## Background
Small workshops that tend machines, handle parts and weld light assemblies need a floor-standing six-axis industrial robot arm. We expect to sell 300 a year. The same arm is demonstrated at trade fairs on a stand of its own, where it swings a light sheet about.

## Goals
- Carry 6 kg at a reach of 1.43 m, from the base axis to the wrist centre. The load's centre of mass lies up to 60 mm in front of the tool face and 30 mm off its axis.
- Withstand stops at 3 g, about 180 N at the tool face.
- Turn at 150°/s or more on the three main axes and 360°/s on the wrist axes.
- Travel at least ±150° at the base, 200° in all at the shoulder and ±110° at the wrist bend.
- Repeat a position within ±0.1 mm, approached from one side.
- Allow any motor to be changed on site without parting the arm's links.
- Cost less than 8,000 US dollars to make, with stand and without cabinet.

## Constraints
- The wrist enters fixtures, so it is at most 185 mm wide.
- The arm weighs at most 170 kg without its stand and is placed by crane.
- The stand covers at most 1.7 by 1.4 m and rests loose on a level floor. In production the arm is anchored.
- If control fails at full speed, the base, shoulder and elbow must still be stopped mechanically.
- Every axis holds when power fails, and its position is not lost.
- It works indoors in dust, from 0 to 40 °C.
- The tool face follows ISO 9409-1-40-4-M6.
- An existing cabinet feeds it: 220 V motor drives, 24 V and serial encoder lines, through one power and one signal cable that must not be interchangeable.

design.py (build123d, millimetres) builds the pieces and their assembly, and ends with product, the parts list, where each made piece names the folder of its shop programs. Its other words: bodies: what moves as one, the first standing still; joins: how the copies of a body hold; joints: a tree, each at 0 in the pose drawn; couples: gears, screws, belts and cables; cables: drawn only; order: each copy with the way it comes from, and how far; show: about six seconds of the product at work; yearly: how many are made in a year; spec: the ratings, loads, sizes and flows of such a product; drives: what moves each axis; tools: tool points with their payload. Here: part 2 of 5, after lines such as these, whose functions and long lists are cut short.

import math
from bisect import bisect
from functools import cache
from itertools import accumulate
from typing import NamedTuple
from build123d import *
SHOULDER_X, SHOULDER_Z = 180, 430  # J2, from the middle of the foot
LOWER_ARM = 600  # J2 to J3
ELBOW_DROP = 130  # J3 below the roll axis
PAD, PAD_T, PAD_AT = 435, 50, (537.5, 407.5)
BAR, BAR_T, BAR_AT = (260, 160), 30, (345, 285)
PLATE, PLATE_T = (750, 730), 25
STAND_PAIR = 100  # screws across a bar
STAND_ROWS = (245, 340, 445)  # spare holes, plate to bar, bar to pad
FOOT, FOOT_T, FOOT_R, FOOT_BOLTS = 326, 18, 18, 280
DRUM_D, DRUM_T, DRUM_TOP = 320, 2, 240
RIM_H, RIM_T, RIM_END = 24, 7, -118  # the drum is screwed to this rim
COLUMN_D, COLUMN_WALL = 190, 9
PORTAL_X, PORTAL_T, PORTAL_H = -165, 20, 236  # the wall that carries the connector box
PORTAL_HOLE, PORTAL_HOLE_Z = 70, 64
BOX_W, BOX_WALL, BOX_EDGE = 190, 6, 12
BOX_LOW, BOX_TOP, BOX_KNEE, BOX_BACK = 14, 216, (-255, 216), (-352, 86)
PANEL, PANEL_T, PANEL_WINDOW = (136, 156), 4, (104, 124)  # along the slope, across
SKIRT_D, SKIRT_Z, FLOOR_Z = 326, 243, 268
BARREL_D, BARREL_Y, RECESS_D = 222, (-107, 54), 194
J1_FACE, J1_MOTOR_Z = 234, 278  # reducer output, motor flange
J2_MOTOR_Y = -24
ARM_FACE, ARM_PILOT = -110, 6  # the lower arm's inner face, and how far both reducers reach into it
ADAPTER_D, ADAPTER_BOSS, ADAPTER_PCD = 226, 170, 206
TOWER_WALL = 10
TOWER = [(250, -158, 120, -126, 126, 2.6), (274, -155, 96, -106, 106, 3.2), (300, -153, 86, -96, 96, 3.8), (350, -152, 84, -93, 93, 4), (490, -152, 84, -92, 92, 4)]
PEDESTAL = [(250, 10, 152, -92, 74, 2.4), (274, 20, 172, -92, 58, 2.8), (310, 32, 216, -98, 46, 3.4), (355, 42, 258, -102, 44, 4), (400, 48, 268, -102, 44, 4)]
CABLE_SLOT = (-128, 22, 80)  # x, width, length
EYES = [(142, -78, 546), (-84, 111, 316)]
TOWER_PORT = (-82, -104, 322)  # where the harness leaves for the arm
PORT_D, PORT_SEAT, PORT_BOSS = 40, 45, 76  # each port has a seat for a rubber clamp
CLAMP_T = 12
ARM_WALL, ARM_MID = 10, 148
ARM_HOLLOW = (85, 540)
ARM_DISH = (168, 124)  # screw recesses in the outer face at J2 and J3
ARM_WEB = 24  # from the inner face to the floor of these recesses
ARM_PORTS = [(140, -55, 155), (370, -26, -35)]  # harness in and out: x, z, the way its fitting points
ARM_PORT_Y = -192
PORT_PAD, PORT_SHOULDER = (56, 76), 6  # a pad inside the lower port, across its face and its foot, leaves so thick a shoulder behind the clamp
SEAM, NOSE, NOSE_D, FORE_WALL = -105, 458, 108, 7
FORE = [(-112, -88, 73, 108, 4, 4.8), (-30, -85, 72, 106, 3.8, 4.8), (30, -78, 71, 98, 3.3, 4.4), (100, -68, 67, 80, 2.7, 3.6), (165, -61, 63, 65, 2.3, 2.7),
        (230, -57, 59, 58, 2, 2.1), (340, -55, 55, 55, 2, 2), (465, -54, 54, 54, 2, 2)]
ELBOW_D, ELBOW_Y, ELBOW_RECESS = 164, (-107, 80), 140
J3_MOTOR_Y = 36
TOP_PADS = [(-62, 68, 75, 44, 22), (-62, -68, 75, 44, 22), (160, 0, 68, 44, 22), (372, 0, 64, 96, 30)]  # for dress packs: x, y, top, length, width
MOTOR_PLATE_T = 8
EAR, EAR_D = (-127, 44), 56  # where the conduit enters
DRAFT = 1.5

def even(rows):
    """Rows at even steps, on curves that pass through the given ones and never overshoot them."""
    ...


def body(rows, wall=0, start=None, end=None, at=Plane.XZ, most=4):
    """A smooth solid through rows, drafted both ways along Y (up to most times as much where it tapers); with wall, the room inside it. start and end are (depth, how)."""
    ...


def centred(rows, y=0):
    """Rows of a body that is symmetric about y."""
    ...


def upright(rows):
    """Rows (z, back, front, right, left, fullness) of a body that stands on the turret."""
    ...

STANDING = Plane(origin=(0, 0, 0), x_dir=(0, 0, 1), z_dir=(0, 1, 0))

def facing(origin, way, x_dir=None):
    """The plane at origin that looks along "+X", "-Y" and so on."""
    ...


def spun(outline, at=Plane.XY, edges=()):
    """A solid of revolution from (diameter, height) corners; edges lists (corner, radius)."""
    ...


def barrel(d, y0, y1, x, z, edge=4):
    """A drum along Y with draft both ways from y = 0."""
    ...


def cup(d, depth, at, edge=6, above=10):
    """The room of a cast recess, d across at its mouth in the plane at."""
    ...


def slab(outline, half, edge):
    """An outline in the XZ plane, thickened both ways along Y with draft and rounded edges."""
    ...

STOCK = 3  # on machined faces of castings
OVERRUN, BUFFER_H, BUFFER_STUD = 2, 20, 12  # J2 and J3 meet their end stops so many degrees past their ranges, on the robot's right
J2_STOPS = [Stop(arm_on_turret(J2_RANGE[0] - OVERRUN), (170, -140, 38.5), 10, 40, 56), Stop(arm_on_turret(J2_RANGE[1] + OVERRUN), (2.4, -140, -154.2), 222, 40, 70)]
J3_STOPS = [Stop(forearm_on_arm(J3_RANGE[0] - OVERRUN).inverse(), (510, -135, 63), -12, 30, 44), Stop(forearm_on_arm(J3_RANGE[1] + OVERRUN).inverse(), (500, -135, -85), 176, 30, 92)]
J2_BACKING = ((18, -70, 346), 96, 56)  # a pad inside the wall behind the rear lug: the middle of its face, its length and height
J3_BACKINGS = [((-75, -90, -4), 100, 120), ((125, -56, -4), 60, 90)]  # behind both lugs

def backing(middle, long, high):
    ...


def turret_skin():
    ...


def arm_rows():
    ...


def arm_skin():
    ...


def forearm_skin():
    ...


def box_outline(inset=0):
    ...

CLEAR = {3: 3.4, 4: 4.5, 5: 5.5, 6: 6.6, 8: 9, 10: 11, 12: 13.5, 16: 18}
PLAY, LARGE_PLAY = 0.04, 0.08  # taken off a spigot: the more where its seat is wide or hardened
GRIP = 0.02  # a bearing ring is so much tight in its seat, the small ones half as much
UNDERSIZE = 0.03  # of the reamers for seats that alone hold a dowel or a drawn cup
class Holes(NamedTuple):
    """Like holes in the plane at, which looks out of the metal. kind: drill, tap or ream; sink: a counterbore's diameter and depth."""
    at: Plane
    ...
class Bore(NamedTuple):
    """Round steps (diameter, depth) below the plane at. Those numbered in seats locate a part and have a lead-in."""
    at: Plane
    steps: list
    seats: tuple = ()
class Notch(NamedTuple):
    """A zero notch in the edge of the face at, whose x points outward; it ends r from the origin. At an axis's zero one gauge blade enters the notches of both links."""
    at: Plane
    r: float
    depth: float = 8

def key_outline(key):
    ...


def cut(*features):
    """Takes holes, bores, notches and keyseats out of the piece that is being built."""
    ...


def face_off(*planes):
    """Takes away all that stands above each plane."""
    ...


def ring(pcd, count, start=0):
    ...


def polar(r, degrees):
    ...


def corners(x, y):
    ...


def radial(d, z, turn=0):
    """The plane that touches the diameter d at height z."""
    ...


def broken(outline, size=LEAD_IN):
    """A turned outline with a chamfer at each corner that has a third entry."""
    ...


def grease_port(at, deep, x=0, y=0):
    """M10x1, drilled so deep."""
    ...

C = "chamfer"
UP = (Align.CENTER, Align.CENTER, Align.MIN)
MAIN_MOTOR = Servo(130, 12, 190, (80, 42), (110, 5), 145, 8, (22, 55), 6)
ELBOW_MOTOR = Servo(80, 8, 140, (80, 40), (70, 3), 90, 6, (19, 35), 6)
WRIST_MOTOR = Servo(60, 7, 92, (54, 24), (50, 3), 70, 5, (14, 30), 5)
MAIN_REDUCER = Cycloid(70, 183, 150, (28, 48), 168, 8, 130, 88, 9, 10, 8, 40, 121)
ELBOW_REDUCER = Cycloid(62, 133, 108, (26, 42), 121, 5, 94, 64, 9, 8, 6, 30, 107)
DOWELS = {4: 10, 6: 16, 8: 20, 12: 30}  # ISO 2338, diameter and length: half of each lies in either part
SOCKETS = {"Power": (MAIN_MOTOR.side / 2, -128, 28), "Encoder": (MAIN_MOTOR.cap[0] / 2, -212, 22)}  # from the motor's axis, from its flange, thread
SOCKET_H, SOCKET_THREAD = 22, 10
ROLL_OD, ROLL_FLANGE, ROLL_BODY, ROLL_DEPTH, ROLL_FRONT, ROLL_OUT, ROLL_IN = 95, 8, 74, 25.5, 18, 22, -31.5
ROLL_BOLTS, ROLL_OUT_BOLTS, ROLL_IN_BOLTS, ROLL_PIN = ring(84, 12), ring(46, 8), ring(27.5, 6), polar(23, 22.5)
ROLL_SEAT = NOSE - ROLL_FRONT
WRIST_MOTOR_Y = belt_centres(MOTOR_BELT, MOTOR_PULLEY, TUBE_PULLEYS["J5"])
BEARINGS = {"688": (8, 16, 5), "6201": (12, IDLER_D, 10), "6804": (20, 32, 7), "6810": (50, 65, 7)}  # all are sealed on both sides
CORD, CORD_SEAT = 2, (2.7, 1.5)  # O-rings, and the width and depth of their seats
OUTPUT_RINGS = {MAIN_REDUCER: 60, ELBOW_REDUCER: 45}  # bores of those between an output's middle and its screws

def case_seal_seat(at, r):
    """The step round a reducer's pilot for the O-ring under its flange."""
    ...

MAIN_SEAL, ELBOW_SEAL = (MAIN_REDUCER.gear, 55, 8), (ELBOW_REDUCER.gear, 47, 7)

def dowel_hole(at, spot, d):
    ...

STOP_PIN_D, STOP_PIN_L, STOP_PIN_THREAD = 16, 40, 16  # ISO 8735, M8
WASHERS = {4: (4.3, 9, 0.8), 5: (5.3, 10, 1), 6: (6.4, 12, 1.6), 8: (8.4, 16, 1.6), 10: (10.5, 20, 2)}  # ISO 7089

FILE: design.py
TOOTHED_WASHER, SPRING_WASHER = (6.4, 11, 0.7), (6.8, 11.8, 1.6)  # DIN 6798 A and DIN 127 B, both pressed flat


def flat_ring(bore, outer, thick):
    return turned([(bore, 0), (outer, 0), (outer, thick), (bore, thick)])


def washer(size):
    return flat_ring(*WASHERS[size])


def make_toothed_washer():
    with BuildPart() as toothed:
        add(flat_ring(*TOOTHED_WASHER))
        with PolarLocations(TOOTHED_WASHER[1] / 2, 12):
            Box(2.6, 0.4, 4, mode=Mode.SUBTRACT)
    return toothed.part


def make_spring_washer():
    _, outer, thick = SPRING_WASHER
    with BuildPart() as split_ring:
        add(flat_ring(*SPRING_WASHER))
        with Locations(Location((outer / 2, 0, thick / 2), (30, 0, 0))):
            Box(outer / 2, 0.4, 4 * thick, mode=Mode.SUBTRACT)
    return split_ring.part


def make_buffer(d):
    """Origin on its steel foot, stud toward -z."""
    with BuildPart() as buffer:
        add(spun([(0, -BUFFER_STUD), (6.4, -BUFFER_STUD), (8, 0.8 - BUFFER_STUD), (8, 0), (d, 0), (d, BUFFER_H), (0, BUFFER_H)], edges=[(5, 3)]))
    return buffer.part


TERMINAL_T, TERMINAL_END = 1, (26.5, 0, 2.8)


def make_ring_terminal():
    with BuildPart() as terminal:
        with BuildSketch():
            Circle(6)
            Rectangle(15, 4.8, align=(Align.MIN, Align.CENTER))
            Circle(3.2, mode=Mode.SUBTRACT)
        extrude(amount=TERMINAL_T)
        with Locations(facing(TERMINAL_END, "-X")):
            Cylinder(3.35, 13.5, align=UP)
    return terminal.part


def parallel_key(key):
    with BuildPart() as bar:
        extrude(key_outline(key), amount=key.wide)
    return bar.part


def make_eye_bolt():
    """DIN 580 M12."""
    with BuildPart() as eye:
        add(spun([(0, -20.5), (10, -20.5), (12, -19.5), (12, 0), (30, 0), (30, 4.5), (29.4, 4.5), (6.7, 10), (0, 10)]))
        with Locations(Location((0, 0, 26), (90, 0, 0))):
            Torus(21, 6)
    return eye.part


def make_grease_plug():
    """DIN 906 M10x1. Its taper is left off"""
    with BuildPart() as plug:
        add(spun(broken([(0, -8), (10, -8, C), (10, 0, C), (0, 0)])))
        with BuildSketch():
            RegularPolygon(2.5, 6, major_radius=False)
        extrude(amount=-4, mode=Mode.SUBTRACT)
    return plug.part


DRAIN_D, DRAIN_THREAD = 20, 10


def make_drain_plug():
    """DIN 909 M20x1.5. Its taper is left off"""
    with BuildPart() as plug:
        add(spun(broken([(0, -DRAIN_THREAD), (DRAIN_D, -DRAIN_THREAD, C), (DRAIN_D, 0, C), (0, 0)])))
        with BuildSketch():
            RegularPolygon(8.5, 6, major_radius=False)
        extrude(amount=7)
    return plug.part


GREASE_NIPPLE_D = 10  # thread, major diameter
GREASE_NIPPLE_DEEP = 5.5  # length of the thread
GREASE_NIPPLE_AF = 11  # hexagon, across flats
GREASE_NIPPLE_BODY = 3  # height of the hexagon
GREASE_NIPPLE_ANGLE = 0  # the head's lean from the thread's axis
GREASE_NIPPLE_Z = 3  # height at which the head's axis leaves the thread's
GREASE_NIPPLE_OUT = 0  # along the head's axis to its foot
GREASE_NIPPLE_HEAD = 6.5  # diameter of the head's bead, which the coupler grips


def make_grease_nipple_nipple():
    lean = math.radians(GREASE_NIPPLE_ANGLE)
    along = (math.sin(lean), 0, math.cos(lean))
    with BuildPart() as nipple:
        Cylinder(GREASE_NIPPLE_D / 2, GREASE_NIPPLE_DEEP, align=(Align.CENTER, Align.CENTER, Align.MAX))
        chamfer(nipple.edges().group_by(Axis.Z)[0], 0.6)
        with BuildSketch():
            RegularPolygon(GREASE_NIPPLE_AF / 2, 6, major_radius=False, rotation=30)  # a flat faces +x
        extrude(amount=GREASE_NIPPLE_BODY)
        with BuildSketch(Plane(origin=(0, 0, GREASE_NIPPLE_Z), x_dir=(along[2], 0, -along[0]), z_dir=(0, -1, 0))):  # half the head
            f = GREASE_NIPPLE_OUT
            Polygon((0, 0), (3, 0), (3, f), (2.45, f + 1.4), (2.45, f + 2.8), (GREASE_NIPPLE_HEAD / 2, f + 3.8), (GREASE_NIPPLE_HEAD / 2, f + 4.9), (1.6, f + 7.5), (0, f + 7.5), align=None)
        revolve(axis=Axis((0, 0, GREASE_NIPPLE_Z), along))
        with Locations(Plane(origin=(0, 0, GREASE_NIPPLE_Z), x_dir=(along[2], 0, -along[0]), z_dir=along).offset(GREASE_NIPPLE_OUT + 7.5)):
            Cylinder(1, 1, mode=Mode.SUBTRACT)
            with Locations((0, 0, -0.9)):
                Sphere(0.9)  # the ball that closes it
        with Locations((0, 0, -GREASE_NIPPLE_DEEP)):
            Cylinder(1.25, GREASE_NIPPLE_DEEP + GREASE_NIPPLE_Z, align=(Align.CENTER, Align.CENTER, Align.MIN), mode=Mode.SUBTRACT)
    return nipple.part


def elbow_tube(d, rise, bend, reach):
    """A round body that rises along z, turns toward +x and ends at x = reach."""
    with BuildPart() as tube:
        with BuildLine(Plane.XZ) as path:
            FilletPolyline((0, 0), (0, rise), (reach, rise), radius=bend)
        with BuildSketch():
            Circle(d / 2)
        sweep(path=path.line)
    return tube.part


PLUG_RISE, PLUG_REACH = 42, 52


def angle_plug(d):
    """A round plug with a coupling nut, a right-angle shell and a cable clamp. Origin at the foot of the socket's thread."""
    with BuildPart() as plug:
        add(elbow_tube(d - 2, PLUG_RISE, d / 2 + 3, PLUG_REACH))
        with BuildSketch():
            Circle(d / 2 + 4)
            with PolarLocations(d / 2 + 4.6, 12):
                Circle(1.4, mode=Mode.SUBTRACT)
        extrude(amount=18)
        with Locations(facing((PLUG_REACH, 0, PLUG_RISE), "-X")):
            Cylinder(d / 2 + 1, 16, align=UP)
            Box(d + 8, 10, 8, align=UP)
        Cylinder(d / 2, SOCKET_THREAD, align=UP, mode=Mode.SUBTRACT)
    return plug.part


def make_power_plug():
    return angle_plug(SOCKETS["Power"][2])


def make_encoder_plug():
    return angle_plug(SOCKETS["Encoder"][2])


class Inlet(NamedTuple):
    """A flange socket on the panel: its thread, the side of its flange, the square of its screws, and its place."""
    d: float
    side: float
    square: float
    at: tuple

    @property
    def bolts(self):
        return corners(self.square, self.square)


POWER_INLET, SIGNAL_INLET = Inlet(42, 52, 41, (26, 34)), Inlet(33, 43, 33, (26, -28))  # two shell sizes, so that neither plug enters the other's socket
INLETS = (POWER_INLET, SIGNAL_INLET)
SOCKET_BACK = 16  # how far a socket reaches through the panel
GASKET_T, GASKET_GAP = 1, 0.8  # free and squeezed


def flange_socket(inlet):
    with BuildPart() as socket:
        with BuildSketch():
            RectangleRounded(inlet.side, inlet.side, 4)
        extrude(amount=3)
        add(spun([(0, -SOCKET_BACK), (inlet.d - 4, -SOCKET_BACK), (inlet.d - 4, 0), (inlet.d, 0), (inlet.d, SOCKET_H), (0, SOCKET_H)]))
        cut(Holes(Plane.XY.offset(3), inlet.bolts, CLEAR[3], 3, through=True))
    return socket.part


def flange_gasket(inlet):
    with BuildPart() as gasket:
        with BuildSketch():
            RectangleRounded(inlet.side, inlet.side, 4)
            Circle(inlet.d / 2 - 1.5, mode=Mode.SUBTRACT)
        extrude(amount=GASKET_T)
        cut(Holes(Plane.XY.offset(GASKET_T), inlet.bolts, CLEAR[3], GASKET_T, through=True))
    return gasket.part


LEAD_HOLE = 20  # for the J3 leads


def make_lead_bush():
    return turned([(LEAD_HOLE - 3, -14), (LEAD_HOLE + 0.6, -14), (LEAD_HOLE + 0.6, 0), (LEAD_HOLE + 3, 0), (LEAD_HOLE + 3, 2), (LEAD_HOLE - 3, 2)])


CONDUIT_D, CONDUIT_BEND, CONDUIT_RISE, CONDUIT_REACH = 34, 33, 40, 50
CONDUIT_PCD, FITTING_D = 60, (CONDUIT_D + 6, CONDUIT_D + 1)
SWIVEL_H = 30  # the straight, flanged fitting on the turret, in which the conduit can turn
END_THREAD, END_BORE, END_ENDS, END_CLAMP = 32, 27, (-10, 40), 6  # the straight fitting: its thread and bore, both ends, and the shoulder for its rubber clamp
END_SEAT = END_CLAMP + CLAMP_T  # where its conduit stops


def flanged_fitting(outside, bore):
    with BuildPart() as fitting:
        add(outside)
        with BuildSketch():
            SlotOverall(CONDUIT_PCD + 14, 52, rotation=90)
        extrude(amount=5)
        add(bore, mode=Mode.SUBTRACT)
        cut(Holes(Plane.XY.offset(5), ring(CONDUIT_PCD, 2, 90), CLEAR[5], 5, through=True))
    return fitting.part


def make_conduit_elbow():
    return flanged_fitting(*(elbow_tube(d, CONDUIT_RISE, CONDUIT_BEND, CONDUIT_REACH) for d in FITTING_D))


def make_conduit_swivel():
    return flanged_fitting(*(spun([(0, 0), (d, 0), (d, SWIVEL_H), (0, SWIVEL_H)]) for d in FITTING_D))


def make_conduit_end():
    back, mouth = END_ENDS
    return turned(broken([(END_BORE, back), (END_THREAD, back, C), (END_THREAD, 0), (CONDUIT_D + 6, 0), (CONDUIT_D + 6, mouth, C), (CONDUIT_D + 1, mouth, C), (CONDUIT_D + 1, END_CLAMP),
                          (END_BORE + 2, END_CLAMP), (END_BORE, 0)]))


def make_gland():
    with BuildPart() as gland:
        add(spun([(6.2, -8), (16, -8), (16, 0), (15.2, 0), (15.2, 5.5), (21.2, 5.5), (21.2, 19), (15.2, 25), (6.2, 25)], edges=[(6, 5)]))
        with BuildSketch():
            RegularPolygon(9.5, 6, major_radius=False)
            Circle(3.1, mode=Mode.SUBTRACT)
        extrude(amount=3.5)
    return gland.part


SPACER_H = 7


def make_board_spacer():
    with BuildPart() as spacer:
        Cylinder(3, SPACER_H, align=UP)
        Hole(1.6)
    return spacer.part


# ================================================================ stand
def stand_spots(x):
    return [(a * x, b * BAR_AT[1] + c * STAND_PAIR / 2) for a in (-1, 1) for b in (-1, 1) for c in (-1, 1)]


def stand_pair(x, y=0):
    return [(x, y - STAND_PAIR / 2), (x, y + STAND_PAIR / 2)]


ANCHORS, FOOT_PINS = corners(FOOT_BOLTS, FOOT_BOLTS), [(108, 146), (-108, -146)]
FOOT_SLOT = (14, 12)  # the first dowel locates the foot in a round hole; the second only clocks it, in a slot that points at the first: its length and width
PLATE_HOLES = {
    "bar": Holes(Plane.XY.offset(PLATE_T), stand_spots(STAND_ROWS[1]), CLEAR[12], PLATE_T, through=True),
    "spare": Holes(Plane.XY.offset(PLATE_T), stand_spots(STAND_ROWS[0]), CLEAR[12], PLATE_T, through=True),
    "anchor": Holes(Plane.XY.offset(PLATE_T), ANCHORS, 16, PLATE_T, "tap", True),
    "pins": Holes(Plane.XY.offset(PLATE_T), FOOT_PINS, 12, DOWELS[12] / 2 + 1, "ream")}
BAR_HOLES = {
    "plate": Holes(Plane.XY.offset(BAR_T), stand_pair(STAND_ROWS[1] - BAR_AT[0]), 12, BAR_T, "tap", True),
    "pad": Holes(Plane.XY.offset(BAR_T), stand_pair(STAND_ROWS[2] - BAR_AT[0]), CLEAR[12], BAR_T, through=True)}
PAD_HOLES = {  # through, so that a pad turned over serves the other side
    "bar": Holes(Plane.XY.offset(PAD_T), stand_pair(STAND_ROWS[2] - PAD_AT[0], BAR_AT[1] - PAD_AT[1]), 12, PAD_T, "tap", True)}


def flat_piece(size, thick, holes, corner=3):
    with BuildPart() as piece:
        with BuildSketch():
            RectangleRounded(*size, corner)
        extrude(amount=thick)
        cut(*holes.values())
    return piece.part


def turned(outline, *features):
    with BuildPart() as piece:
        add(spun(outline))
        cut(*features)
    return piece.part


def make_stand_plate():
    return flat_piece(PLATE, PLATE_T, PLATE_HOLES)


def make_stand_bar():
    return flat_piece(BAR, BAR_T, BAR_HOLES)


def make_stand_pad():
    return flat_piece((PAD, PAD), PAD_T, PAD_HOLES, 5)


# ================================================================ base
COLUMN_TOP = J1_FACE - MAIN_REDUCER.flange[1]
J1_FLOOR = J1_FACE - MAIN_REDUCER.length - 3
DRUM_SPAN, DRUM_SCREWS, DRUM_SCREW_Z = 153, (20, 76.5, 133), FOOT_T + RIM_H / 2 + 1  # degrees of one half
DRUM_TURNS = (0.25, -0.25 - DRUM_SPAN)
STOP_X, STOP_T, STOP_W, STOP_TOOTH = 96, 15, 34, 14  # the groove's floor; the blade's thickness, and its width at root and tip
STOP_FOOT, STOP_ROOT, STOP_TIP, STOP_SCREWS = 82, 161, 226, [(0, 96), (0, 141)]
STOP_PAD, STOP_GROOVE = (39, 74), (STOP_W + 0.2, STOP_FOOT - 9)  # the groove's width and its lower end
STOP_FLOOR = facing((STOP_X, 0, 0), "+X")
COLUMN_FACE_D, RELIEF_D, RELIEF_Z = 224, 316, 184  # the portal is relieved for the cable hanger
TRAY_Z, TRAY_SCREWS = FOOT_T, [polar(126, a) for a in (-120, -60, 60, 120)]  # between the guard and the sleeves
BOX_SCREWS = [(y, z) for y in (-50, 50) for z in (122, 174)]
PORTAL = facing((PORTAL_X, 0, 0), "-X", (0, -1, 0))
BASE_CUTS = {
    "anchor": Holes(Plane.XY.offset(FOOT_T + 2), ANCHORS, CLEAR[16], FOOT_T + 2, through=True, sink=(30, 4)),
    "pins": Holes(Plane.XY.offset(FOOT_T), FOOT_PINS[:1], 12, FOOT_T, "ream", True),
    "reducer": Bore(Plane.XY.offset(COLUMN_TOP), [(MAIN_REDUCER.pilot, COLUMN_TOP - J1_FLOOR)]),
    "seal": case_seal_seat(Plane.XY.offset(COLUMN_TOP), MAIN_REDUCER),
    "case": Holes(Plane.XY.offset(COLUMN_TOP), MAIN_REDUCER.case_bolts, 8, 17, "tap"),
    "box": Holes(PORTAL, BOX_SCREWS, 6, PORTAL_T, "tap", True),
    "harness": Bore(facing((PORTAL_X, 0, PORTAL_HOLE_Z), "-X"), [(PORTAL_HOLE, PORTAL_T)], (0,)),
    "stop": Holes(STOP_FLOOR, STOP_SCREWS, 8, 13, "tap", spare=2),
    "tray": Holes(Plane.XY.offset(TRAY_Z), TRAY_SCREWS, 4, 10, "tap"),
    "tooling": Holes(PORTAL, [(-76, 198), (76, 198)], CLEAR[6], PORTAL_T, through=True),  # behind the box; they bolt the casting down while the stop's groove is cut
    "zero": Notch(facing((PORTAL_X, 0, 0), "-X", (0, 0, 1)), PORTAL_H - 10, 3)}
J1_INLET_Z, J1_INLET_TURN = J1_FLOOR - 1, 45
J1_INLET = grease_port(radial(COLUMN_D + 2, J1_INLET_Z, J1_INLET_TURN), 26)  # under the reducer, behind the drum
DRUM_TAPS = [Holes(radial(DRUM_D - 2 * DRUM_T, DRUM_SCREW_Z, turn + a), [(0, 0)], 5, RIM_T + 1, "tap", True) for turn in DRUM_TURNS for a in DRUM_SCREWS]


@cache
def base_casting():
    """With stock under the foot, on the column and on the portal. It parts at the underside of the foot."""
    slope, rim = 2 * math.tan(math.radians(DRAFT)), DRUM_D - 2 * DRUM_T
    with BuildPart() as base:
        with BuildSketch(Plane.XY.offset(-STOCK)):
            RectangleRounded(FOOT, FOOT, FOOT_R)
        extrude(amount=FOOT_T + STOCK, taper=DRAFT)
        fillet(base.faces().sort_by(Axis.Z)[-1].edges(), 2)
        add(spun([(0, 10), (COLUMN_D + 24, 10), (COLUMN_D + 24, FOOT_T), (COLUMN_D + slope * (COLUMN_TOP - FOOT_T), FOOT_T), (COLUMN_D, COLUMN_TOP + STOCK), (0, COLUMN_TOP + STOCK)], edges=[(3, 6)]))
        hoop = spun([(rim - 2 * RIM_T - 1, 10), (rim + 0.2, 10), (rim - 1, FOOT_T + RIM_H), (rim - 2 * RIM_T + 1, FOOT_T + RIM_H)])
        add(hoop.split(Plane(origin=(RIM_END, 0, FOOT_T), z_dir=(1, 0, -0.3))))
        with BuildSketch(Plane.XY.offset(-STOCK)):
            with Locations((PORTAL_X + PORTAL_T / 2 - STOCK + 0.1, 0)):
                RectangleRounded(PORTAL_T + 2 * STOCK - 0.2, BOX_W + 8, 9)
        extrude(amount=PORTAL_H + STOCK, taper=1.02)
        with BuildSketch(Plane.XY.offset(10)):
            with Locations((STOP_X - 1.5, 0)):
                RectangleRounded(*STOP_PAD, 6)
        extrude(amount=STOP_ROOT - 10, taper=1.1)
    return base.part


def base_room():
    """The hollow of the column, open below."""
    hollow = COLUMN_D - 2 * COLUMN_WALL
    return spun([(0, -40), (hollow + 4, -40), (hollow + 7, -STOCK), (hollow, J1_FLOOR - 40), (hollow - 40, J1_FLOOR - 12), (0, J1_FLOOR - 12)], edges=[(3, 12), (4, 12)])


def stop_groove():
    wide, low = STOP_GROOVE
    with BuildSketch() as outline:
        with Locations((0, low)):
            RectangleRounded(wide, STOP_ROOT + 12 - low, 8.5, align=(Align.CENTER, Align.MIN))
    return STOP_FLOOR * outline.sketch


def foot_slot():
    (x0, y0), (x1, y1) = FOOT_PINS
    with BuildSketch() as outline:
        with Locations((x1, y1)):
            SlotOverall(*FOOT_SLOT, rotation=math.degrees(math.atan2(y0 - y1, x0 - x1)))
    return outline.sketch


def make_base():
    with BuildPart() as base:
        add(base_casting())
        add(base_room(), mode=Mode.SUBTRACT)
        face_off(facing((0, 0, 0), "-Z"), PORTAL)
        with Locations((0, 0, COLUMN_TOP)):
            Cylinder(COLUMN_FACE_D / 2, 10, align=UP, mode=Mode.SUBTRACT)
        add(spun([(COLUMN_FACE_D, RELIEF_Z), (RELIEF_D, RELIEF_Z), (RELIEF_D, PORTAL_H + 1), (COLUMN_FACE_D, PORTAL_H + 1)]), mode=Mode.SUBTRACT)
        extrude(stop_groove(), amount=2 * STOP_T, mode=Mode.SUBTRACT)
        extrude(foot_slot(), amount=FOOT_T, mode=Mode.SUBTRACT)
        cut(*BASE_CUTS.values(), J1_INLET, *DRUM_TAPS)
    return base.part


DRUM_LOW = FOOT_T + 0.5


def make_drum_half():
    with BuildPart() as drum:
        with BuildSketch(Plane.XZ):
            with Locations((DRUM_D / 2 - DRUM_T, DRUM_LOW)):
                Rectangle(DRUM_T, DRUM_TOP - DRUM_LOW, align=Align.MIN)
        revolve(axis=Axis.Z, revolution_arc=DRUM_SPAN)
        cut(*[Holes(radial(DRUM_D, DRUM_SCREW_Z, a), [(0, 0)], CLEAR[5], DRUM_T + 1, through=True) for a in DRUM_SCREWS])
    return drum.part


STOP_HOLES = Holes(Plane.XY.offset(STOP_T), STOP_SCREWS, CLEAR[8], STOP_T, through=True)
STOP_PIN_R, STOP_PIN_IN = 102, 15


def make_stop_plate():
    half = [(STOP_W / 2, STOP_FOOT), (STOP_W / 2, STOP_ROOT), (STOP_TOOTH / 2, STOP_TIP)]
    with BuildPart() as plate:
        with BuildSketch() as outline:
            Polygon(*half, *[(-x, y) for x, y in half[::-1]], align=None)
            fillet(outline.vertices().group_by(Axis.Y)[0] + outline.vertices().group_by(Axis.Y)[-1], 2)
        extrude(amount=STOP_T)
        cut(STOP_HOLES)
    return plate.part


# The leads pass J1 in two woven sleeves, one on each side of the column. Each lies on a tray, rolls up in a U as the turret turns, and ends on a hanger under it
# The U has R92, and R76 with its wrap round the column: three sleeve diameters, and seven of the thickest lead. At both ends of J1's range it stays 40 from the grommets.
LOOP_D, LOOP_R, LOOP_END = 25, 138, 135  # the U stands so many degrees from the rear, and moves half as far as J1
TAB_TURN, TAB_W, TAB_T, TAB_BEND, TAB_HOLE, TAB_EYE = 33, 34, 3, 3, 28, 25  # the tabs that hold the sleeves' ends: degrees from the rear, their sizes, and the height of the hole
HANGER_SCREWS = [polar(r, 180 + a) for r in (128, 148) for a in (-22, 22)]
HANGER_HOLES, TRAY_HOLES = (Holes(Plane.XY.offset(TAB_T), spots, CLEAR[size], TAB_T, through=True) for spots, size in ((HANGER_SCREWS, 5), (TRAY_SCREWS, 4)))
HANGER_GAP = (-141, 80)  # for the leads: how far from the axis it reaches, and its width
TRAY_D, TRAY_EAR = (222, 299), 8  # its diameters, and how far the tabs' full width runs on
GUARD_D, GUARD_T, GUARD_LOW, GUARD_TOP, GUARD_SPAN = 234, 2, TRAY_Z + TAB_T, 225, 340  # the blade is changed through its gap
GUARD_TURN, GUARD_STEP, NIPPLE_WAY = 180 - GUARD_SPAN / 2, (11, STOP_ROOT + 5), 22  # both ends are cut back by so many degrees, so high, for the stop's pad
SHELF_Z, SHELF_W = 198, 38
GROMMET_D, GROMMET_BEAD, GROMMET_LIP = 31, 29.5, 2.5


class LoopPlate(NamedTuple):
    """A piece of a ring with a tab bent up at each end: the tabs' degrees from the rear, radius, width and height. It lies behind them (way 1) or before them (-1)."""
    turn: float
    r: float
    wide: float
    high: float
    way: int

    @property
    def roots(self):
        """Where the bends leave it, with x toward the tab."""
        back = TAB_T + TAB_BEND if self.way > 0 else -TAB_BEND
        return [Rot(0, 0, 180 - side * self.turn) * Pos(self.r, side * back, 0) * Rot(0, 0, -side * self.way * 90) for side in (1, -1)]


HANGER, TRAY = (LoopPlate(TAB_TURN, LOOP_R, TAB_W, TAB_EYE + TAB_W / 2, way) for way in (1, -1))
SHELF = LoopPlate(45, (GUARD_D + SHELF_W) / 2, SHELF_W, 20, 1)  # its tabs hang down, so that a sleeve meets round edges


def tab_seat(side):
    """Where a grommet lies on the tab of that side, looking forward along the loop."""
    return Rot(0, 0, 180 - side * TAB_TURN) * facing((LOOP_R, 0, TAB_EYE), "-Y" if side > 0 else "+Y").location


TAB_EYES = [Holes(Plane(tab_seat(side)), [(0, 0)], TAB_HOLE, TAB_T, through=True) for side in (1, -1)]


def rear_sector(plate, wide):
    """The piece of a ring, so wide, that lies behind the roots of the tabs."""
    corners_of_root = [(plate.roots[0] * Pos(0, y, 0)).position for y in (wide / 2, -wide / 2)]
    with BuildSketch() as outline:
        with BuildLine():
            first, second = (ThreePointArc((p.X, p.Y), (-p.length, 0), (p.X, -p.Y)) for p in corners_of_root)
            Line(first @ 0, second @ 0)
            Line(first @ 1, second @ 1)
        make_face()
    return outline.sketch


def hanger_outline():
    with BuildSketch() as outline:
        add(rear_sector(HANGER, TAB_W))
        RectangleRounded(-2 * HANGER_GAP[0], HANGER_GAP[1], 4, mode=Mode.SUBTRACT)
    return outline.sketch


def tray_outline():
    with BuildSketch() as outline:
        Circle(TRAY_D[1] / 2)
        Circle(TRAY_D[0] / 2, mode=Mode.SUBTRACT)
        add(rear_sector(TRAY, 2 * TAB_W), mode=Mode.SUBTRACT)
        with Locations(*TRAY.roots):
            Rectangle(TRAY_EAR, TAB_W, align=(Align.MAX, Align.CENTER))
        with Locations((STOP_X, 0)):
            RectangleRounded(STOP_PAD[0] + 2, STOP_PAD[1] + 4, 6, mode=Mode.SUBTRACT)
    return outline.sketch


def loop_plate(plate, outline, *holes):
    outside = TAB_BEND + TAB_T
    with BuildSketch(Plane.XZ) as profile:
        with BuildLine():
            RadiusArc((0, 0), (outside, outside), -outside)
            Polyline((outside, outside), (outside, plate.high), (TAB_BEND, plate.high), (TAB_BEND, outside))
            RadiusArc((TAB_BEND, outside), (0, TAB_T), TAB_BEND)
            Line((0, TAB_T), (0, 0))
        make_face()
    with BuildPart() as bent_plate:
        extrude(outline, amount=TAB_T, dir=(0, 0, 1))
        for root in plate.roots:
            extrude(root * profile.sketch, amount=plate.wide / 2, both=True)
        cut(*holes)
    return bent_plate.part


def make_cable_hanger():
    return loop_plate(HANGER, hanger_outline(), HANGER_HOLES, *TAB_EYES)


def make_cable_tray():
    return loop_plate(TRAY, tray_outline(), TRAY_HOLES, *TAB_EYES)


def make_cable_shelf():
    return loop_plate(SHELF, rear_sector(SHELF, SHELF_W))


def make_cable_guard():
    step, high = GUARD_STEP
    with BuildPart() as guard:
        for start, low, top in ((0, high, GUARD_TOP), (step, GUARD_LOW, high)):
            with BuildSketch(Plane.XZ.rotated((0, 0, start))):
                with Locations((GUARD_D / 2 - GUARD_T, low)):
                    Rectangle(GUARD_T, top - low, align=Align.MIN)
            revolve(axis=Axis.Z, revolution_arc=GUARD_SPAN - 2 * start)
        cut(Holes(radial(GUARD_D, J1_INLET_Z, J1_INLET_TURN - GUARD_TURN), [(0, 0)], NIPPLE_WAY, GUARD_T + 1, through=True))
    return guard.part


def make_loop_grommet():
    """Origin on its tab. It grips the sleeve, and its mouth is rounded for the bend."""
    bore, back = LOOP_D - LEAD_TIGHT, -TAB_T - GROMMET_LIP
    with BuildPart() as grommet:
        add(spun([(bore, GROMMET_LIP), (GROMMET_D, GROMMET_LIP), (GROMMET_D, 0), (TAB_HOLE + 0.2, 0), (TAB_HOLE + 0.2, -TAB_T), (GROMMET_BEAD, -TAB_T), (TAB_HOLE - 1, back), (bore, back)], edges=[(0, 2)]))
    return grommet.part


class Lead(NamedTuple):
    """A motor's cable: its diameter, its side of the column, its place in its bundle (up, across), and its place in the turret's slot."""
    d: float
    side: int
    place: tuple
    slot: tuple

    @property
    def portal(self):
        """Its y and z in the portal clamp, where the bundles fan out."""
        return BUNDLE_Y[self.side] + FAN * self.place[1], BUNDLE_Z + FAN * self.place[0]


BUNDLE_Y, BUNDLE_Z = {1: 15, -1: -13}, PORTAL_HOLE_Z - 8
FAN, FAN_L = 1.2, 30  # a bundle is so much wider in a clamp, and closes up over this length

LEADS = {  # flexing servo cable, screened
    "J1 power": Lead(10, 1, (-5, 0), (-3, 27)), "J2 power": Lead(10, 1, (5, 0), (6, 19)), "J1 encoder": Lead(7, 1, (0, 6.9), (-7, 18)), "J2 encoder": Lead(7, 1, (0, -6.9), (7, 31)),
    "J3 power": Lead(8, -1, polar(8, 0), (-2, 1)), "J4 power": Lead(8, -1, polar(8, 126), (6, -12)), "J5 power": Lead(8, -1, polar(8, 63), (5, 8)), "J6 power": Lead(8, -1, (0, 0), (-2, -17)),
    "J3 encoder": Lead(6, -1, polar(9, 306), (-8, -8)), "J4 encoder": Lead(6, -1, polar(9, 180), (-1, -27)), "J5 encoder": Lead(6, -1, polar(9, 264), (-8, -23)),
    "J6 encoder": Lead(6, -1, polar(9, 222), (-7, -32))}
# Two rubber clamps grip and seal each lead in a hole of its own. One is pressed in before the portal's smaller hole, the other lies between a shoulder and the hanger
# The fitter slits each hole to the rim, and the slits close as the clamp goes in; they are left off
CLAMP_TIGHT, LEAD_TIGHT = 2, 0.5
PORTAL_SEAT, SLOT_SEAT = PORTAL_HOLE + 8, [size + 4 for size in CABLE_SLOT[1:]]
PORTAL_CLAMP_D, SLOT_CLAMP = PORTAL_SEAT + CLAMP_TIGHT, [size + CLAMP_TIGHT for size in SLOT_SEAT]
CLAMP_HOLES = {"portal": [Holes(Plane.XY.offset(CLAMP_T), [(-k.portal[0], k.portal[1] - PORTAL_HOLE_Z)], k.d - LEAD_TIGHT, CLAMP_T, through=True) for k in LEADS.values()],
               "slot": [Holes(Plane.XY.offset(CLAMP_T), [k.slot], k.d - LEAD_TIGHT, CLAMP_T, through=True) for k in LEADS.values()],
               "arm": [Holes(Plane.XY.offset(CLAMP_T), [(FAN * k.place[0], -FAN * k.place[1])], k.d - LEAD_TIGHT, CLAMP_T, through=True) for k in LEADS.values() if k.side < 0]}
# Four more grip the J3 to J6 leads on each side of J2 and of J3, and hold them off the castings: three between a port's shoulder and its fitting, one in the fitting at the motor plate
PORT_CLAMP_D, EAR_CLAMP_D = PORT_SEAT + CLAMP_TIGHT, CONDUIT_D + 1 + CLAMP_TIGHT / 2


def round_clamp(d, holes):
    with BuildPart() as clamp:
        Cylinder(d / 2, CLAMP_T, align=UP)
        cut(*holes)
    return clamp.part


def make_portal_clamp():
    return round_clamp(PORTAL_CLAMP_D, CLAMP_HOLES["portal"])


def make_port_clamp():
    return round_clamp(PORT_CLAMP_D, CLAMP_HOLES["arm"])


def make_ear_clamp():
    return round_clamp(EAR_CLAMP_D, CLAMP_HOLES["arm"])


def make_slot_clamp():
    wide, long = SLOT_CLAMP
    with BuildPart() as clamp:
        with BuildSketch():
            SlotOverall(long, wide, rotation=90)
        extrude(amount=CLAMP_T)
        cut(*CLAMP_HOLES["slot"])
    return clamp.part


SLOPE = math.atan2(BOX_KNEE[1] - BOX_BACK[1], BOX_KNEE[0] - BOX_BACK[0])
PANEL_AT = Plane(origin=((BOX_KNEE[0] + BOX_BACK[0]) / 2, 0, (BOX_KNEE[1] + BOX_BACK[1]) / 2), x_dir=(math.cos(SLOPE), 0, math.sin(SLOPE)), z_dir=(-math.sin(SLOPE), 0, math.cos(SLOPE)))
PANEL_SCREWS = [(x, y) for x in (-61, 61) for y in (-70, 0, 70)]
BOX_FRONT_T, PANEL_SEAT_T = 10, 10
GLAND_AT = facing((BOX_BACK[0], 52, 52), "-X")
EARTH_BOSS_D, EARTH_BOSS_H, EARTH_Z, EARTH_PITCH = 16, 6, 148, 28  # one spot-faced boss for each earth wire
BOX_CUTS = {
    "panel": Holes(PANEL_AT.offset(-4), PANEL_SCREWS, 4, PANEL_SEAT_T + 3, "tap", True),
    "base": Holes(facing((PORTAL_X, 0, 0), "+X"), BOX_SCREWS, CLEAR[6], BOX_FRONT_T + 0.5, through=True),
    "harness": Bore(facing((PORTAL_X, 0, PORTAL_HOLE_Z), "+X"), [(PORTAL_SEAT, BOX_FRONT_T + 1)], (0,)),
    "studs": Holes(facing((PORTAL_X - BOX_FRONT_T - EARTH_BOSS_H, 0, EARTH_Z), "-X"), [(k * EARTH_PITCH, 0) for k in (1, 0, -1)], 6, BOX_FRONT_T + EARTH_BOSS_H, "tap", True, (EARTH_BOSS_D + 2, 2)),
    "earth": Holes(GLAND_AT.offset(2), [(0, 0)], 16, 15, "tap", True, (25, 5), 1.5)}
PANEL_SEAT = BOX_CUTS["panel"].at


@cache
def box_skin():
    return slab(box_outline(), BOX_W / 2, BOX_EDGE)


@cache
def box_room():
    with BuildPart() as room:
        add(slab(box_outline(BOX_WALL), BOX_W / 2 - BOX_WALL, BOX_EDGE - BOX_WALL))
        face_off(facing((PORTAL_X - BOX_FRONT_T, 0, 0), "+X"), PANEL_SEAT.offset(-PANEL_SEAT_T))
        add(spun([(0, -12), (34, -12), (48, -4), (0, -4)], GLAND_AT), mode=Mode.SUBTRACT)
        with BuildSketch(BOX_CUTS["studs"].at):
            with Locations(*BOX_CUTS["studs"].spots):
                Circle(EARTH_BOSS_D / 2)
        extrude(amount=-EARTH_BOSS_H, mode=Mode.SUBTRACT)
        with BuildSketch(PANEL_SEAT.offset(-PANEL_SEAT_T - 3)):
            RectangleRounded(*PANEL_WINDOW, 12)
        extrude(amount=PANEL_SEAT_T + 30)
    return room.part


def make_connector_box():
    with BuildPart() as box:
        add(box_skin())
        add(box_room(), mode=Mode.SUBTRACT)
        face_off(facing((PORTAL_X, 0, 0), "+X"), PANEL_SEAT)
        cut(*BOX_CUTS.values())
    return box.part


BOARD, BOARD_T, BOARD_AT, BOARD_SCREWS = (46, 104), 1.6, (-24, 0), corners(38, 96)
BOARD_R, CELL_X, CELL_Y = 2, 10.5, 26
BOARD_PLUGS = [(x, y) for y in (37, 46) for x in (-9.5, 0, 9.5)]  # a keyed header for each encoder's battery pair
HOLDER_HOLES = [(side * CELL_X + 6 * end, end * (CELL_Y - 2.75)) for side in (-1, 1) for end in (-1, 1)]
PANEL_TOP = Plane.XY.offset(PANEL_T)
PANEL_CUTS = {
    "box": Holes(PANEL_TOP, PANEL_SCREWS, CLEAR[4], PANEL_T, through=True),
    "power": Holes(PANEL_TOP, [POWER_INLET.at], POWER_INLET.d - 3, PANEL_T, through=True),
    "signal": Holes(PANEL_TOP, [SIGNAL_INLET.at], SIGNAL_INLET.d - 3, PANEL_T, through=True),
    "sockets": Holes(PANEL_TOP, [(inlet.at[0] + a, inlet.at[1] + b) for inlet in INLETS for a, b in inlet.bolts], 3, PANEL_T, "tap", True),
    "earth": Holes(PANEL_TOP, [(42, 1)], 6, PANEL_T, "tap", True),
    "board": Holes(PANEL_TOP, [(BOARD_AT[0] + a, BOARD_AT[1] + b) for a, b in BOARD_SCREWS], 3, PANEL_T, "tap", True)}


def make_connector_panel():
    return flat_piece(PANEL, PANEL_T, PANEL_CUTS, 6)


def make_panel_gasket():
    with BuildPart() as gasket:
        with BuildSketch():
            RectangleRounded(*PANEL, 6)
            RectangleRounded(*PANEL_WINDOW, 12, mode=Mode.SUBTRACT)
        extrude(amount=GASKET_T)
        cut(PANEL_CUTS["box"])
    return gasket.part


def make_battery_board():
    top = Plane.XY.offset(BOARD_T)
    return flat_piece(BOARD, BOARD_T, {"screws": Holes(top, BOARD_SCREWS, 3.2, BOARD_T, through=True), "holders": Holes(top, HOLDER_HOLES, 2.64, BOARD_T, through=True)}, BOARD_R)


# ================================================================ turret
ADAPTER_LOW = J1_FACE - ARM_PILOT
MOTOR_WELL = MAIN_MOTOR.spigot[1] + 1
OUTPUT_SEATS = {r: bore + 2 * CORD for r, bore in OUTPUT_RINGS.items()}
ADAPTER = broken([(46, J1_FACE + CORD_SEAT[1]), (OUTPUT_SEATS[MAIN_REDUCER], J1_FACE + CORD_SEAT[1]), (OUTPUT_SEATS[MAIN_REDUCER], J1_FACE),
                  (MAIN_REDUCER.output, J1_FACE), (MAIN_REDUCER.output, ADAPTER_LOW, C), (ADAPTER_D, ADAPTER_LOW, C), (ADAPTER_D, SKIRT_Z, C), (ADAPTER_BOSS - LARGE_PLAY, SKIRT_Z),
                  (ADAPTER_BOSS - LARGE_PLAY, J1_MOTOR_Z, C), (MAIN_MOTOR.spigot[0], J1_MOTOR_Z, C), (MAIN_MOTOR.spigot[0], J1_MOTOR_Z - MOTOR_WELL), (MAIN_SEAL[1], J1_MOTOR_Z - MOTOR_WELL, C),
                  (MAIN_SEAL[1], J1_MOTOR_Z - MOTOR_WELL - MAIN_SEAL[2]), (46, J1_MOTOR_Z - MOTOR_WELL - MAIN_SEAL[2])])
TURRET_BOLTS = ring(ADAPTER_PCD, 12, 15)
VENT_R, VENT_TURN, VENT_Z = 72, 100, 252  # J1's old grease rises through the reducer, and leaves under the seal by a cross hole and a plug beside the motor
ADAPTER_CUTS = {
    "output": Holes(Plane.XY.offset(J1_MOTOR_Z - MOTOR_WELL), MAIN_REDUCER.out_bolts, CLEAR[10], J1_MOTOR_Z - MOTOR_WELL - J1_FACE, through=True, sink=(17.5, 16)),
    "motor": Holes(Plane.XY.offset(J1_MOTOR_Z), MAIN_MOTOR.bolts, 8, 15, "tap"),
    "turret": Holes(facing((0, 0, ADAPTER_LOW), "-Z"), TURRET_BOLTS, CLEAR[8], SKIRT_Z - ADAPTER_LOW, through=True, sink=(14, 8.5)),  # sunk, to pass over the stop's blade
    "stop": Holes(facing((0, 0, ADAPTER_LOW), "-Z"), [(-STOP_PIN_R, 0)], STOP_PIN_D, SKIRT_Z - ADAPTER_LOW, "ream", True),
    "pin": dowel_hole(facing((0, 0, J1_FACE), "-Z"), MAIN_REDUCER.out_pin, MAIN_REDUCER.pin),
    "vent": grease_port(Plane.XY.offset(J1_MOTOR_Z), J1_MOTOR_Z - VENT_Z, *polar(VENT_R, VENT_TURN)),
    "vent way": grease_port(radial(ADAPTER_BOSS, VENT_Z, VENT_TURN), 63)}


def make_j1_adapter():
    return turned(ADAPTER, *ADAPTER_CUTS.values())


J2_FACE = ARM_FACE - ARM_PILOT
J2_SEAT = J2_FACE + MAIN_REDUCER.flange[1]
J2_RIGHT, J2_LEFT = facing((SHOULDER_X, BARREL_Y[0], SHOULDER_Z), "-Y"), facing((SHOULDER_X, J2_MOTOR_Y, SHOULDER_Z), "+Y")
UNDERSIDE = facing((0, 0, SKIRT_Z), "-Z")
MOTOR_PAD = 172
J2_NOTCH, J3_NOTCH, J4_NOTCH = 102, 73, 51  # from each axis to the floor of its zero notches
TURRET_CUTS = {
    "pilot": Bore(UNDERSIDE, [(ADAPTER_BOSS, FLOOR_Z + 5 - SKIRT_Z)], (0,)),
    "adapter": Holes(UNDERSIDE, TURRET_BOLTS, 8, 17, "tap"),
    "reducer": Bore(J2_RIGHT, [(MAIN_REDUCER.outer + 4, J2_SEAT - BARREL_Y[0]), (MAIN_REDUCER.pilot, J2_FACE + MAIN_REDUCER.length + 1 - BARREL_Y[0])]),
    "seal": case_seal_seat(J2_RIGHT.offset(BARREL_Y[0] - J2_SEAT), MAIN_REDUCER),
    "vent": grease_port(J2_LEFT, 22, 0, -71),  # lets the old grease out
    "hanger": Holes(UNDERSIDE, HANGER_SCREWS, 5, 11, "tap"),
    "J1 zero": Notch(facing((0, 0, SKIRT_Z), "-Z", (-1, 0, 0)), SKIRT_D / 2 - 3),
    "J2 zero": Notch(J2_RIGHT, J2_NOTCH),
    "stop": Bore(facing((-STOP_PIN_R, 0, SKIRT_Z), "-Z"), [(STOP_PIN_D, STOP_PIN_IN)], (0,)),
    "stop screw": Holes(UNDERSIDE, [(-STOP_PIN_R, 0)], CLEAR[8], FLOOR_Z - SKIRT_Z, through=True),
    "case": Holes(J2_RIGHT.offset(BARREL_Y[0] - J2_SEAT), MAIN_REDUCER.case_bolts, 8, 17, "tap"),
    "motor": Bore(J2_LEFT, [(MAIN_MOTOR.spigot[0], MOTOR_WELL), (MAIN_SEAL[1], MOTOR_WELL + MAIN_SEAL[2]), (46, 22)], (0, 1)),
    "flange": Holes(J2_LEFT, MAIN_MOTOR.bolts, 8, 15, "tap", spare=2),
    "harness": Bore(facing(TOWER_PORT, "-Y"), [(PORT_SEAT, CLAMP_T), (PORT_D, 28)], (0,)),
    "conduit": Holes(facing(TOWER_PORT, "-Y"), ring(CONDUIT_PCD, 2, 90), 5, 9, "tap")}
EYE_TAPS = [Holes(facing(at, "+Z"), [(0, 0)], 12, 25, "tap") for at in EYES]
J2_BUFFERS, J3_BUFFERS = ([Holes(Plane(stop.seat), [(0, 0)], 8, BUFFER_STUD + 2, "tap", spare=2) for stop in stops] for stops in (J2_STOPS, J3_STOPS))


def slot_clamp_seat():
    wide, long = SLOT_SEAT
    with BuildSketch(UNDERSIDE) as outline:
        with Locations((CABLE_SLOT[0], 0)):
            SlotOverall(long, wide, rotation=90)
    return outline.sketch


@cache
def turret_recess():
    """The cast recess for the J2 motor, with a raised pad in its floor."""
    with BuildPart() as recess:
        add(cup(RECESS_D, BARREL_Y[1] - J2_MOTOR_Y + 2, J2_LEFT.offset(BARREL_Y[1] - J2_MOTOR_Y), 4, 50))
        add(spun([(0, -5), (MOTOR_PAD + 2, -5), (MOTOR_PAD - 1, STOCK), (0, STOCK)], J2_LEFT), mode=Mode.SUBTRACT)
    return recess.part


@cache
def turret_room():
    """The well for the J1 motor and the hollow under the barrel."""
    x, wide, long = CABLE_SLOT
    with BuildPart() as room:
        add(body(upright([(z, back, front - 4, *rest) for z, back, front, *rest in TOWER]), TOWER_WALL, at=STANDING))
        add(body(upright(PEDESTAL), TOWER_WALL, at=STANDING))
        face_off(facing((0, 0, FLOOR_Z), "-Z"))
        add(barrel(BARREL_D - 4, -115, 115, SHOULDER_X, SHOULDER_Z), mode=Mode.SUBTRACT)
        add(backing(*J2_BACKING), mode=Mode.SUBTRACT)
        with BuildSketch(Plane.XY.offset(SKIRT_Z - 20)):
            with Locations((x, 0)):
                SlotOverall(long, wide, rotation=90)
        extrude(amount=FLOOR_Z + 22 - SKIRT_Z)
    return room.part


def make_turret():
    with BuildPart() as turret:
        add(turret_skin())
        add([turret_room(), turret_recess()], mode=Mode.SUBTRACT)
        face_off(UNDERSIDE)
        for plane, d in ((J2_RIGHT, BARREL_D + 6), (J2_LEFT, MOTOR_PAD + 4), (TURRET_CUTS["conduit"].at, PORT_BOSS + 4)):
            with Locations(plane):
                Cylinder(d / 2, 2 * STOCK, align=UP, mode=Mode.SUBTRACT)
        extrude(slot_clamp_seat(), amount=-CLAMP_T, mode=Mode.SUBTRACT)
        cut(*TURRET_CUTS.values(), *EYE_TAPS, *J2_BUFFERS)
    return turret.part


# ================================================================ lower arm
ARM_HUBS = ((0, MAIN_REDUCER), (LOWER_ARM, ELBOW_REDUCER))
ARM_INNER = facing((0, ARM_FACE, 0), "+Y")
ARM_SEATS = [Bore(facing((x, ARM_FACE, 0), "+Y"), [(r.output, ARM_PILOT), (OUTPUT_SEATS[r], ARM_PILOT + CORD_SEAT[1])], (0,)) for x, r in ARM_HUBS]
ARM_FLOORS = [facing((x, ARM_FACE - ARM_WEB, 0), "-Y") for x, _ in ARM_HUBS]
ARM_BOLTS = [Holes(at, r.out_bolts, CLEAR[r.out_screw], ARM_WEB - ARM_PILOT, through=True) for at, (_, r) in zip(ARM_FLOORS, ARM_HUBS)]
GREASE_ROOM = 11  # cast, under the end of each input gear
ARM_NIPPLES = [Holes(at, [(0, 0)], 10, ARM_WEB - GREASE_ROOM, "tap", True, fine=1) for at in ARM_FLOORS]
ARM_PADS = [r.out_pcd + 2.4 * r.out_screw for _, r in ARM_HUBS]
ARM_PORT_TAPS = [Holes(facing((x, ARM_PORT_Y, z), "-Y"), ring(CONDUIT_PCD, 2, 90 + turn), 5, 9, "tap") for x, z, turn in ARM_PORTS]
ARM_PORT_SEATS = [Bore(port.at, [(PORT_SEAT, CLAMP_T)], (0,)) for port in ARM_PORT_TAPS]
ARM_PINS = [dowel_hole(facing((x, J2_FACE, 0), "+Y"), r.out_pin, r.pin) for x, r in ARM_HUBS]
ARM_NOTCHES = [Notch(facing((0, ARM_FACE, 0), "+Y", (0, 0, -1)), J2_NOTCH), Notch(facing((LOWER_ARM, ARM_FACE, 0), "+Y", (0, 0, 1)), J3_NOTCH)]


@cache
def arm_dishes():
    """The cast recesses for the screw heads, each with a raised pad in its floor."""
    deep = -ARM_PORT_Y + ARM_FACE - ARM_WEB
    return [cup(d, deep + 2, at.offset(deep), 4) - spun([(0, -5), (pad + 2, -5), (pad - 1, STOCK), (0, STOCK)], at) for d, at, pad in zip(ARM_DISH, ARM_FLOORS, ARM_PADS)]


def grease_rooms():
    return [cup(r.gear + 10, GREASE_ROOM, seat.at, 3) for seat, (_, r) in zip(ARM_SEATS, ARM_HUBS)]


@cache
def arm_room():
    rows = [row for row in even(arm_rows()) if ARM_HOLLOW[0] + 24 < row[0] < ARM_HOLLOW[1] - 24]
    face, foot = PORT_PAD
    with BuildPart() as room:
        add(body([(ARM_HOLLOW[0], *rows[0][1:]), *rows[1:-1], (ARM_HOLLOW[1], *rows[-1][1:])], ARM_WALL, start=(24, "flat"), end=(24, "flat")))
        add(spun([(0, 0), (face, 0), (foot, CLAMP_T), (0, CLAMP_T)], ARM_PORT_SEATS[0].at.offset(-CLAMP_T - PORT_SHOULDER), [(1, 3)]), mode=Mode.SUBTRACT)
        for x, z, _ in ARM_PORTS:
            with Locations(facing((x, -ARM_MID, z), "-Y")):
                Cylinder(PORT_D / 2, -ARM_PORT_Y - ARM_MID + 30, align=UP)
    return room.part


def make_lower_arm():
    with BuildPart() as arm:
        add(arm_skin())
        add([arm_room(), *arm_dishes(), *grease_rooms()], mode=Mode.SUBTRACT)
        face_off(ARM_INNER, facing((0, ARM_PORT_Y, 0), "-Y"))
        for at, pad in zip(ARM_FLOORS, ARM_PADS):
            with Locations(at):
                Cylinder(pad / 2 + 1, 2 * STOCK, align=UP, mode=Mode.SUBTRACT)
        cut(*ARM_SEATS, *ARM_BOLTS, *ARM_NIPPLES, *ARM_PORT_SEATS, *ARM_PORT_TAPS, *ARM_PINS, *ARM_NOTCHES)
    return arm.part


# ================================================================ forearm
J3_RIGHT, J3_LEFT = facing((0, ELBOW_Y[0], -ELBOW_DROP), "-Y"), facing((0, J3_MOTOR_Y, -ELBOW_DROP), "+Y")
J3_SEAT, J3_FLOOR = J2_FACE + ELBOW_REDUCER.flange[1], J2_FACE + ELBOW_REDUCER.length + 1
ELBOW_ROOM = (J3_FLOOR + 13, J3_MOTOR_Y - 14)  # between the reducer's wall and the motor's
ELBOW_PAD = 108
MOUTH, FORE_TIP = facing((SEAM, 0, 0), "-X", (0, -1, 0)), facing((NOSE, 0, 0), "+X")
LEDGES, LEDGE_T = (44, -58), (24, 30)  # inside the mouth, for the motor plate's screws. The lower one runs on past the belt windows, which so end on a square edge
PLATE_SCREWS = [(0, 56), (-12, -70), (12, -70)]
# A window in the underside lies under each motor belt. Through it a finger leads the belt on to its pulley, and the span is seen and plucked. One sunk cover shuts both
BELT_WINDOW, BELT_WINDOW_Y = (26, 48), 45  # from the mouth forward, across
BELT_COVER, BELT_COVER_T, BELT_SEAT_L, BELT_SEAT_Z, BELT_SCREW_Y = (30, 164), 2, 31, -80, 75
BELT_SEAT = facing((SEAM + BELT_SEAT_L / 2, 0, BELT_SEAT_Z), "-Z")
BELT_SCREWS = [(0, k * BELT_SCREW_Y) for k in (-1, 0, 1)]
PILLARS, PLATE_PINS = [(-58, 51), (58, 51)], [(-30, 56), (30, 56)]
DRAIN_AT = Pos(0, -20, -ELBOW_DROP) * Rot(0, -35, 0) * facing((0, 0, -ELBOW_D / 2), "-Z").location  # the plug under the elbow
FORE_CUTS = {
    "nose": Bore(FORE_TIP, [(ROLL_OD + 1, NOSE - ROLL_SEAT), (ROLL_BODY, NOSE - ROLL_SEAT + ROLL_DEPTH + 7)], (1,)),
    "roll": Holes(FORE_TIP.offset(ROLL_SEAT - NOSE), ROLL_BOLTS, 3, 9, "tap"),
    "plate": Holes(MOUTH, PLATE_SCREWS + PILLARS, 6, 14, "tap"),
    "pins": Holes(MOUTH, PLATE_PINS, 6 - UNDERSIZE, 9, "ream"),
    "reducer": Bore(J3_RIGHT, [(ELBOW_REDUCER.outer + 4, J3_SEAT - ELBOW_Y[0]), (ELBOW_REDUCER.pilot, J3_FLOOR - ELBOW_Y[0]), (ELBOW_SEAL[1], J3_FLOOR + ELBOW_SEAL[2] - ELBOW_Y[0]),
                               (38, ELBOW_ROOM[0] + 1 - ELBOW_Y[0])], (2,)),
    "seal": case_seal_seat(J3_RIGHT.offset(ELBOW_Y[0] - J3_SEAT), ELBOW_REDUCER),
    "vent": grease_port(facing((0, J3_FLOOR + 2, -ELBOW_DROP - ELBOW_D / 2), "-Z"), 32),  # lets the old grease out
    "drain": Holes(Plane(DRAIN_AT), [(0, 0)], DRAIN_D, DRAIN_THREAD + 3, "tap", True, fine=1.5),
    "belt cover": Holes(BELT_SEAT, BELT_SCREWS, 4, 10, "tap"),
    "J3 zero": Notch(facing(J3_RIGHT.origin, "-Y", (-1, 0, 0)), J3_NOTCH),
    "J4 zero": Notch(facing(FORE_TIP.origin, "+X", (0, 0, 1)), J4_NOTCH),
    "case": Holes(J3_RIGHT.offset(ELBOW_Y[0] - J3_SEAT), ELBOW_REDUCER.case_bolts, 5, 11, "tap"),
    "motor": Bore(J3_LEFT, [(ELBOW_MOTOR.spigot[0], J3_MOTOR_Y - ELBOW_ROOM[1] + 1)], (0,)),
    "flange": Holes(J3_LEFT, ELBOW_MOTOR.bolts, 6, J3_MOTOR_Y - ELBOW_ROOM[1], "tap", True),
    "leads": Holes(J3_LEFT.offset(STOCK), [(-53, -12)], LEAD_HOLE, J3_MOTOR_Y - ELBOW_ROOM[1] + STOCK, through=True)}
PAD_TAPS = [Holes(facing((x, y, top), "+Z"), [(-long / 2 + 11, 0), (long / 2 - 11, 0)], 5, 7, "tap", spare=2) for x, y, top, long, _ in TOP_PADS]


@cache
def elbow_recess():
    with BuildPart() as recess:
        add(cup(ELBOW_RECESS, ELBOW_Y[1] - J3_MOTOR_Y + 2, J3_LEFT.offset(ELBOW_Y[1] - J3_MOTOR_Y), 4, 40))
        add(spun([(0, -5), (ELBOW_PAD + 2, -5), (ELBOW_PAD - 1, STOCK), (0, STOCK)], J3_LEFT), mode=Mode.SUBTRACT)
    return recess.part


@cache
def forearm_room():
    neck = ROLL_SEAT - ROLL_DEPTH
    with BuildPart() as room:
        add(body(centred(FORE), FORE_WALL))
        add(spun([(ROLL_BODY - 6, NOSE + 20), (ROLL_BODY - 6, neck), (NOSE_D, neck - 40), (NOSE_D + 20, neck - 40), (NOSE_D + 20, NOSE + 20)], facing((0, 0, 0), "+X")), mode=Mode.SUBTRACT)
        for z, long, way in zip(LEDGES, LEDGE_T, (1, -1)):
            with BuildSketch(Plane.XZ):
                Polygon((SEAM - 20, z), (SEAM + long, z), (SEAM + long + 20, z + 40 * way), (SEAM - 20, z + 40 * way), align=None)
            extrude(amount=150, both=True, mode=Mode.SUBTRACT)
        add(barrel(ELBOW_D - 4, -120, 120, 0, -ELBOW_DROP), mode=Mode.SUBTRACT)
        add([backing(*pad) for pad in J3_BACKINGS], mode=Mode.SUBTRACT)
        with BuildSketch(Plane.XZ.offset(-ELBOW_ROOM[1])):
            with Locations((0, -ELBOW_DROP)):
                Circle(ELBOW_D / 2 - 10)
            with Locations((0, -ELBOW_DROP / 2 - 5)):
                RectangleRounded(100, 70, 12)
        extrude(amount=ELBOW_ROOM[1] - ELBOW_ROOM[0])
    return room.part


def belt_pockets():
    """The cover's seat and both windows as outlines in the mouth, each with its depth. They run out into the air, and the windows into the hollow."""
    low, (long, wide) = BELT_SEAT_Z - 14, BELT_WINDOW
    pockets = []
    for y, size, depth in ((0, (BELT_COVER[1] + 24, BELT_SEAT_Z - low), BELT_SEAT_L), *((side * BELT_WINDOW_Y, (wide, LEDGES[1] + 8 - low), long) for side in (-1, 1))):
        with BuildSketch(MOUTH) as outline:
            with Locations((y, low)):
                RectangleRounded(*size, 6.5, align=(Align.CENTER, Align.MIN))
        pockets.append((outline.sketch, depth))
    return pockets


BELT_COVER_HOLES = {"screws": Holes(Plane.XY.offset(BELT_COVER_T), BELT_SCREWS, CLEAR[4], BELT_COVER_T, through=True)}


def make_belt_cover():
    return flat_piece(BELT_COVER, BELT_COVER_T, BELT_COVER_HOLES, 2)


def make_forearm():
    with BuildPart() as forearm:
        add(forearm_skin())
        add([forearm_room(), elbow_recess()], mode=Mode.SUBTRACT)
        face_off(MOUTH, FORE_TIP)
        for plane, d in ((J3_RIGHT, ELBOW_D + 4), (J3_LEFT, ELBOW_PAD + 2)):
            with Locations(plane):
                Cylinder(d / 2, 2 * STOCK, align=UP, mode=Mode.SUBTRACT)
        for outline, depth in belt_pockets():
            extrude(outline, amount=-depth, mode=Mode.SUBTRACT)
        cut(*FORE_CUTS.values(), *PAD_TAPS, *J3_BUFFERS)
    return forearm.part


# The motor plate lies on z = 0 with its motor side up: x toward the robot's right, y up.
PLATE_UP = Plane.XY.offset(MOTOR_PLATE_T)
TUBE_SEAT, SHAFT_SEAT = BEARINGS["6804"][1] - GRIP, BEARINGS["688"][1] - GRIP / 2
REAR_SEAT = BEARINGS["6804"][1]  # H7: this outer ring slides as the aluminium warms
PIVOT_SEAT = BEARINGS["6810"][1] - GRIP / 2  # without a shoulder: the J5 unit sets the wrist body's place
EAR_AT = (-EAR[0], EAR[1])
SIDE_MOTORS = {"J4": -WRIST_MOTOR_Y, "J5": WRIST_MOTOR_Y}
SLIDE, SLIDE_T, SLIDE_SCREWS, SLIDE_TRAVEL = (WRIST_MOTOR.side, 88), 6, corners(40, 74), 6  # the J4 and J5 motors stand on slides, which tension their belts
PULLEY_WAY, STOOL_SPIGOT = 46, (52, 7)  # each of these motors comes out with its pulley; the J6 motor's stool is centred in the plate
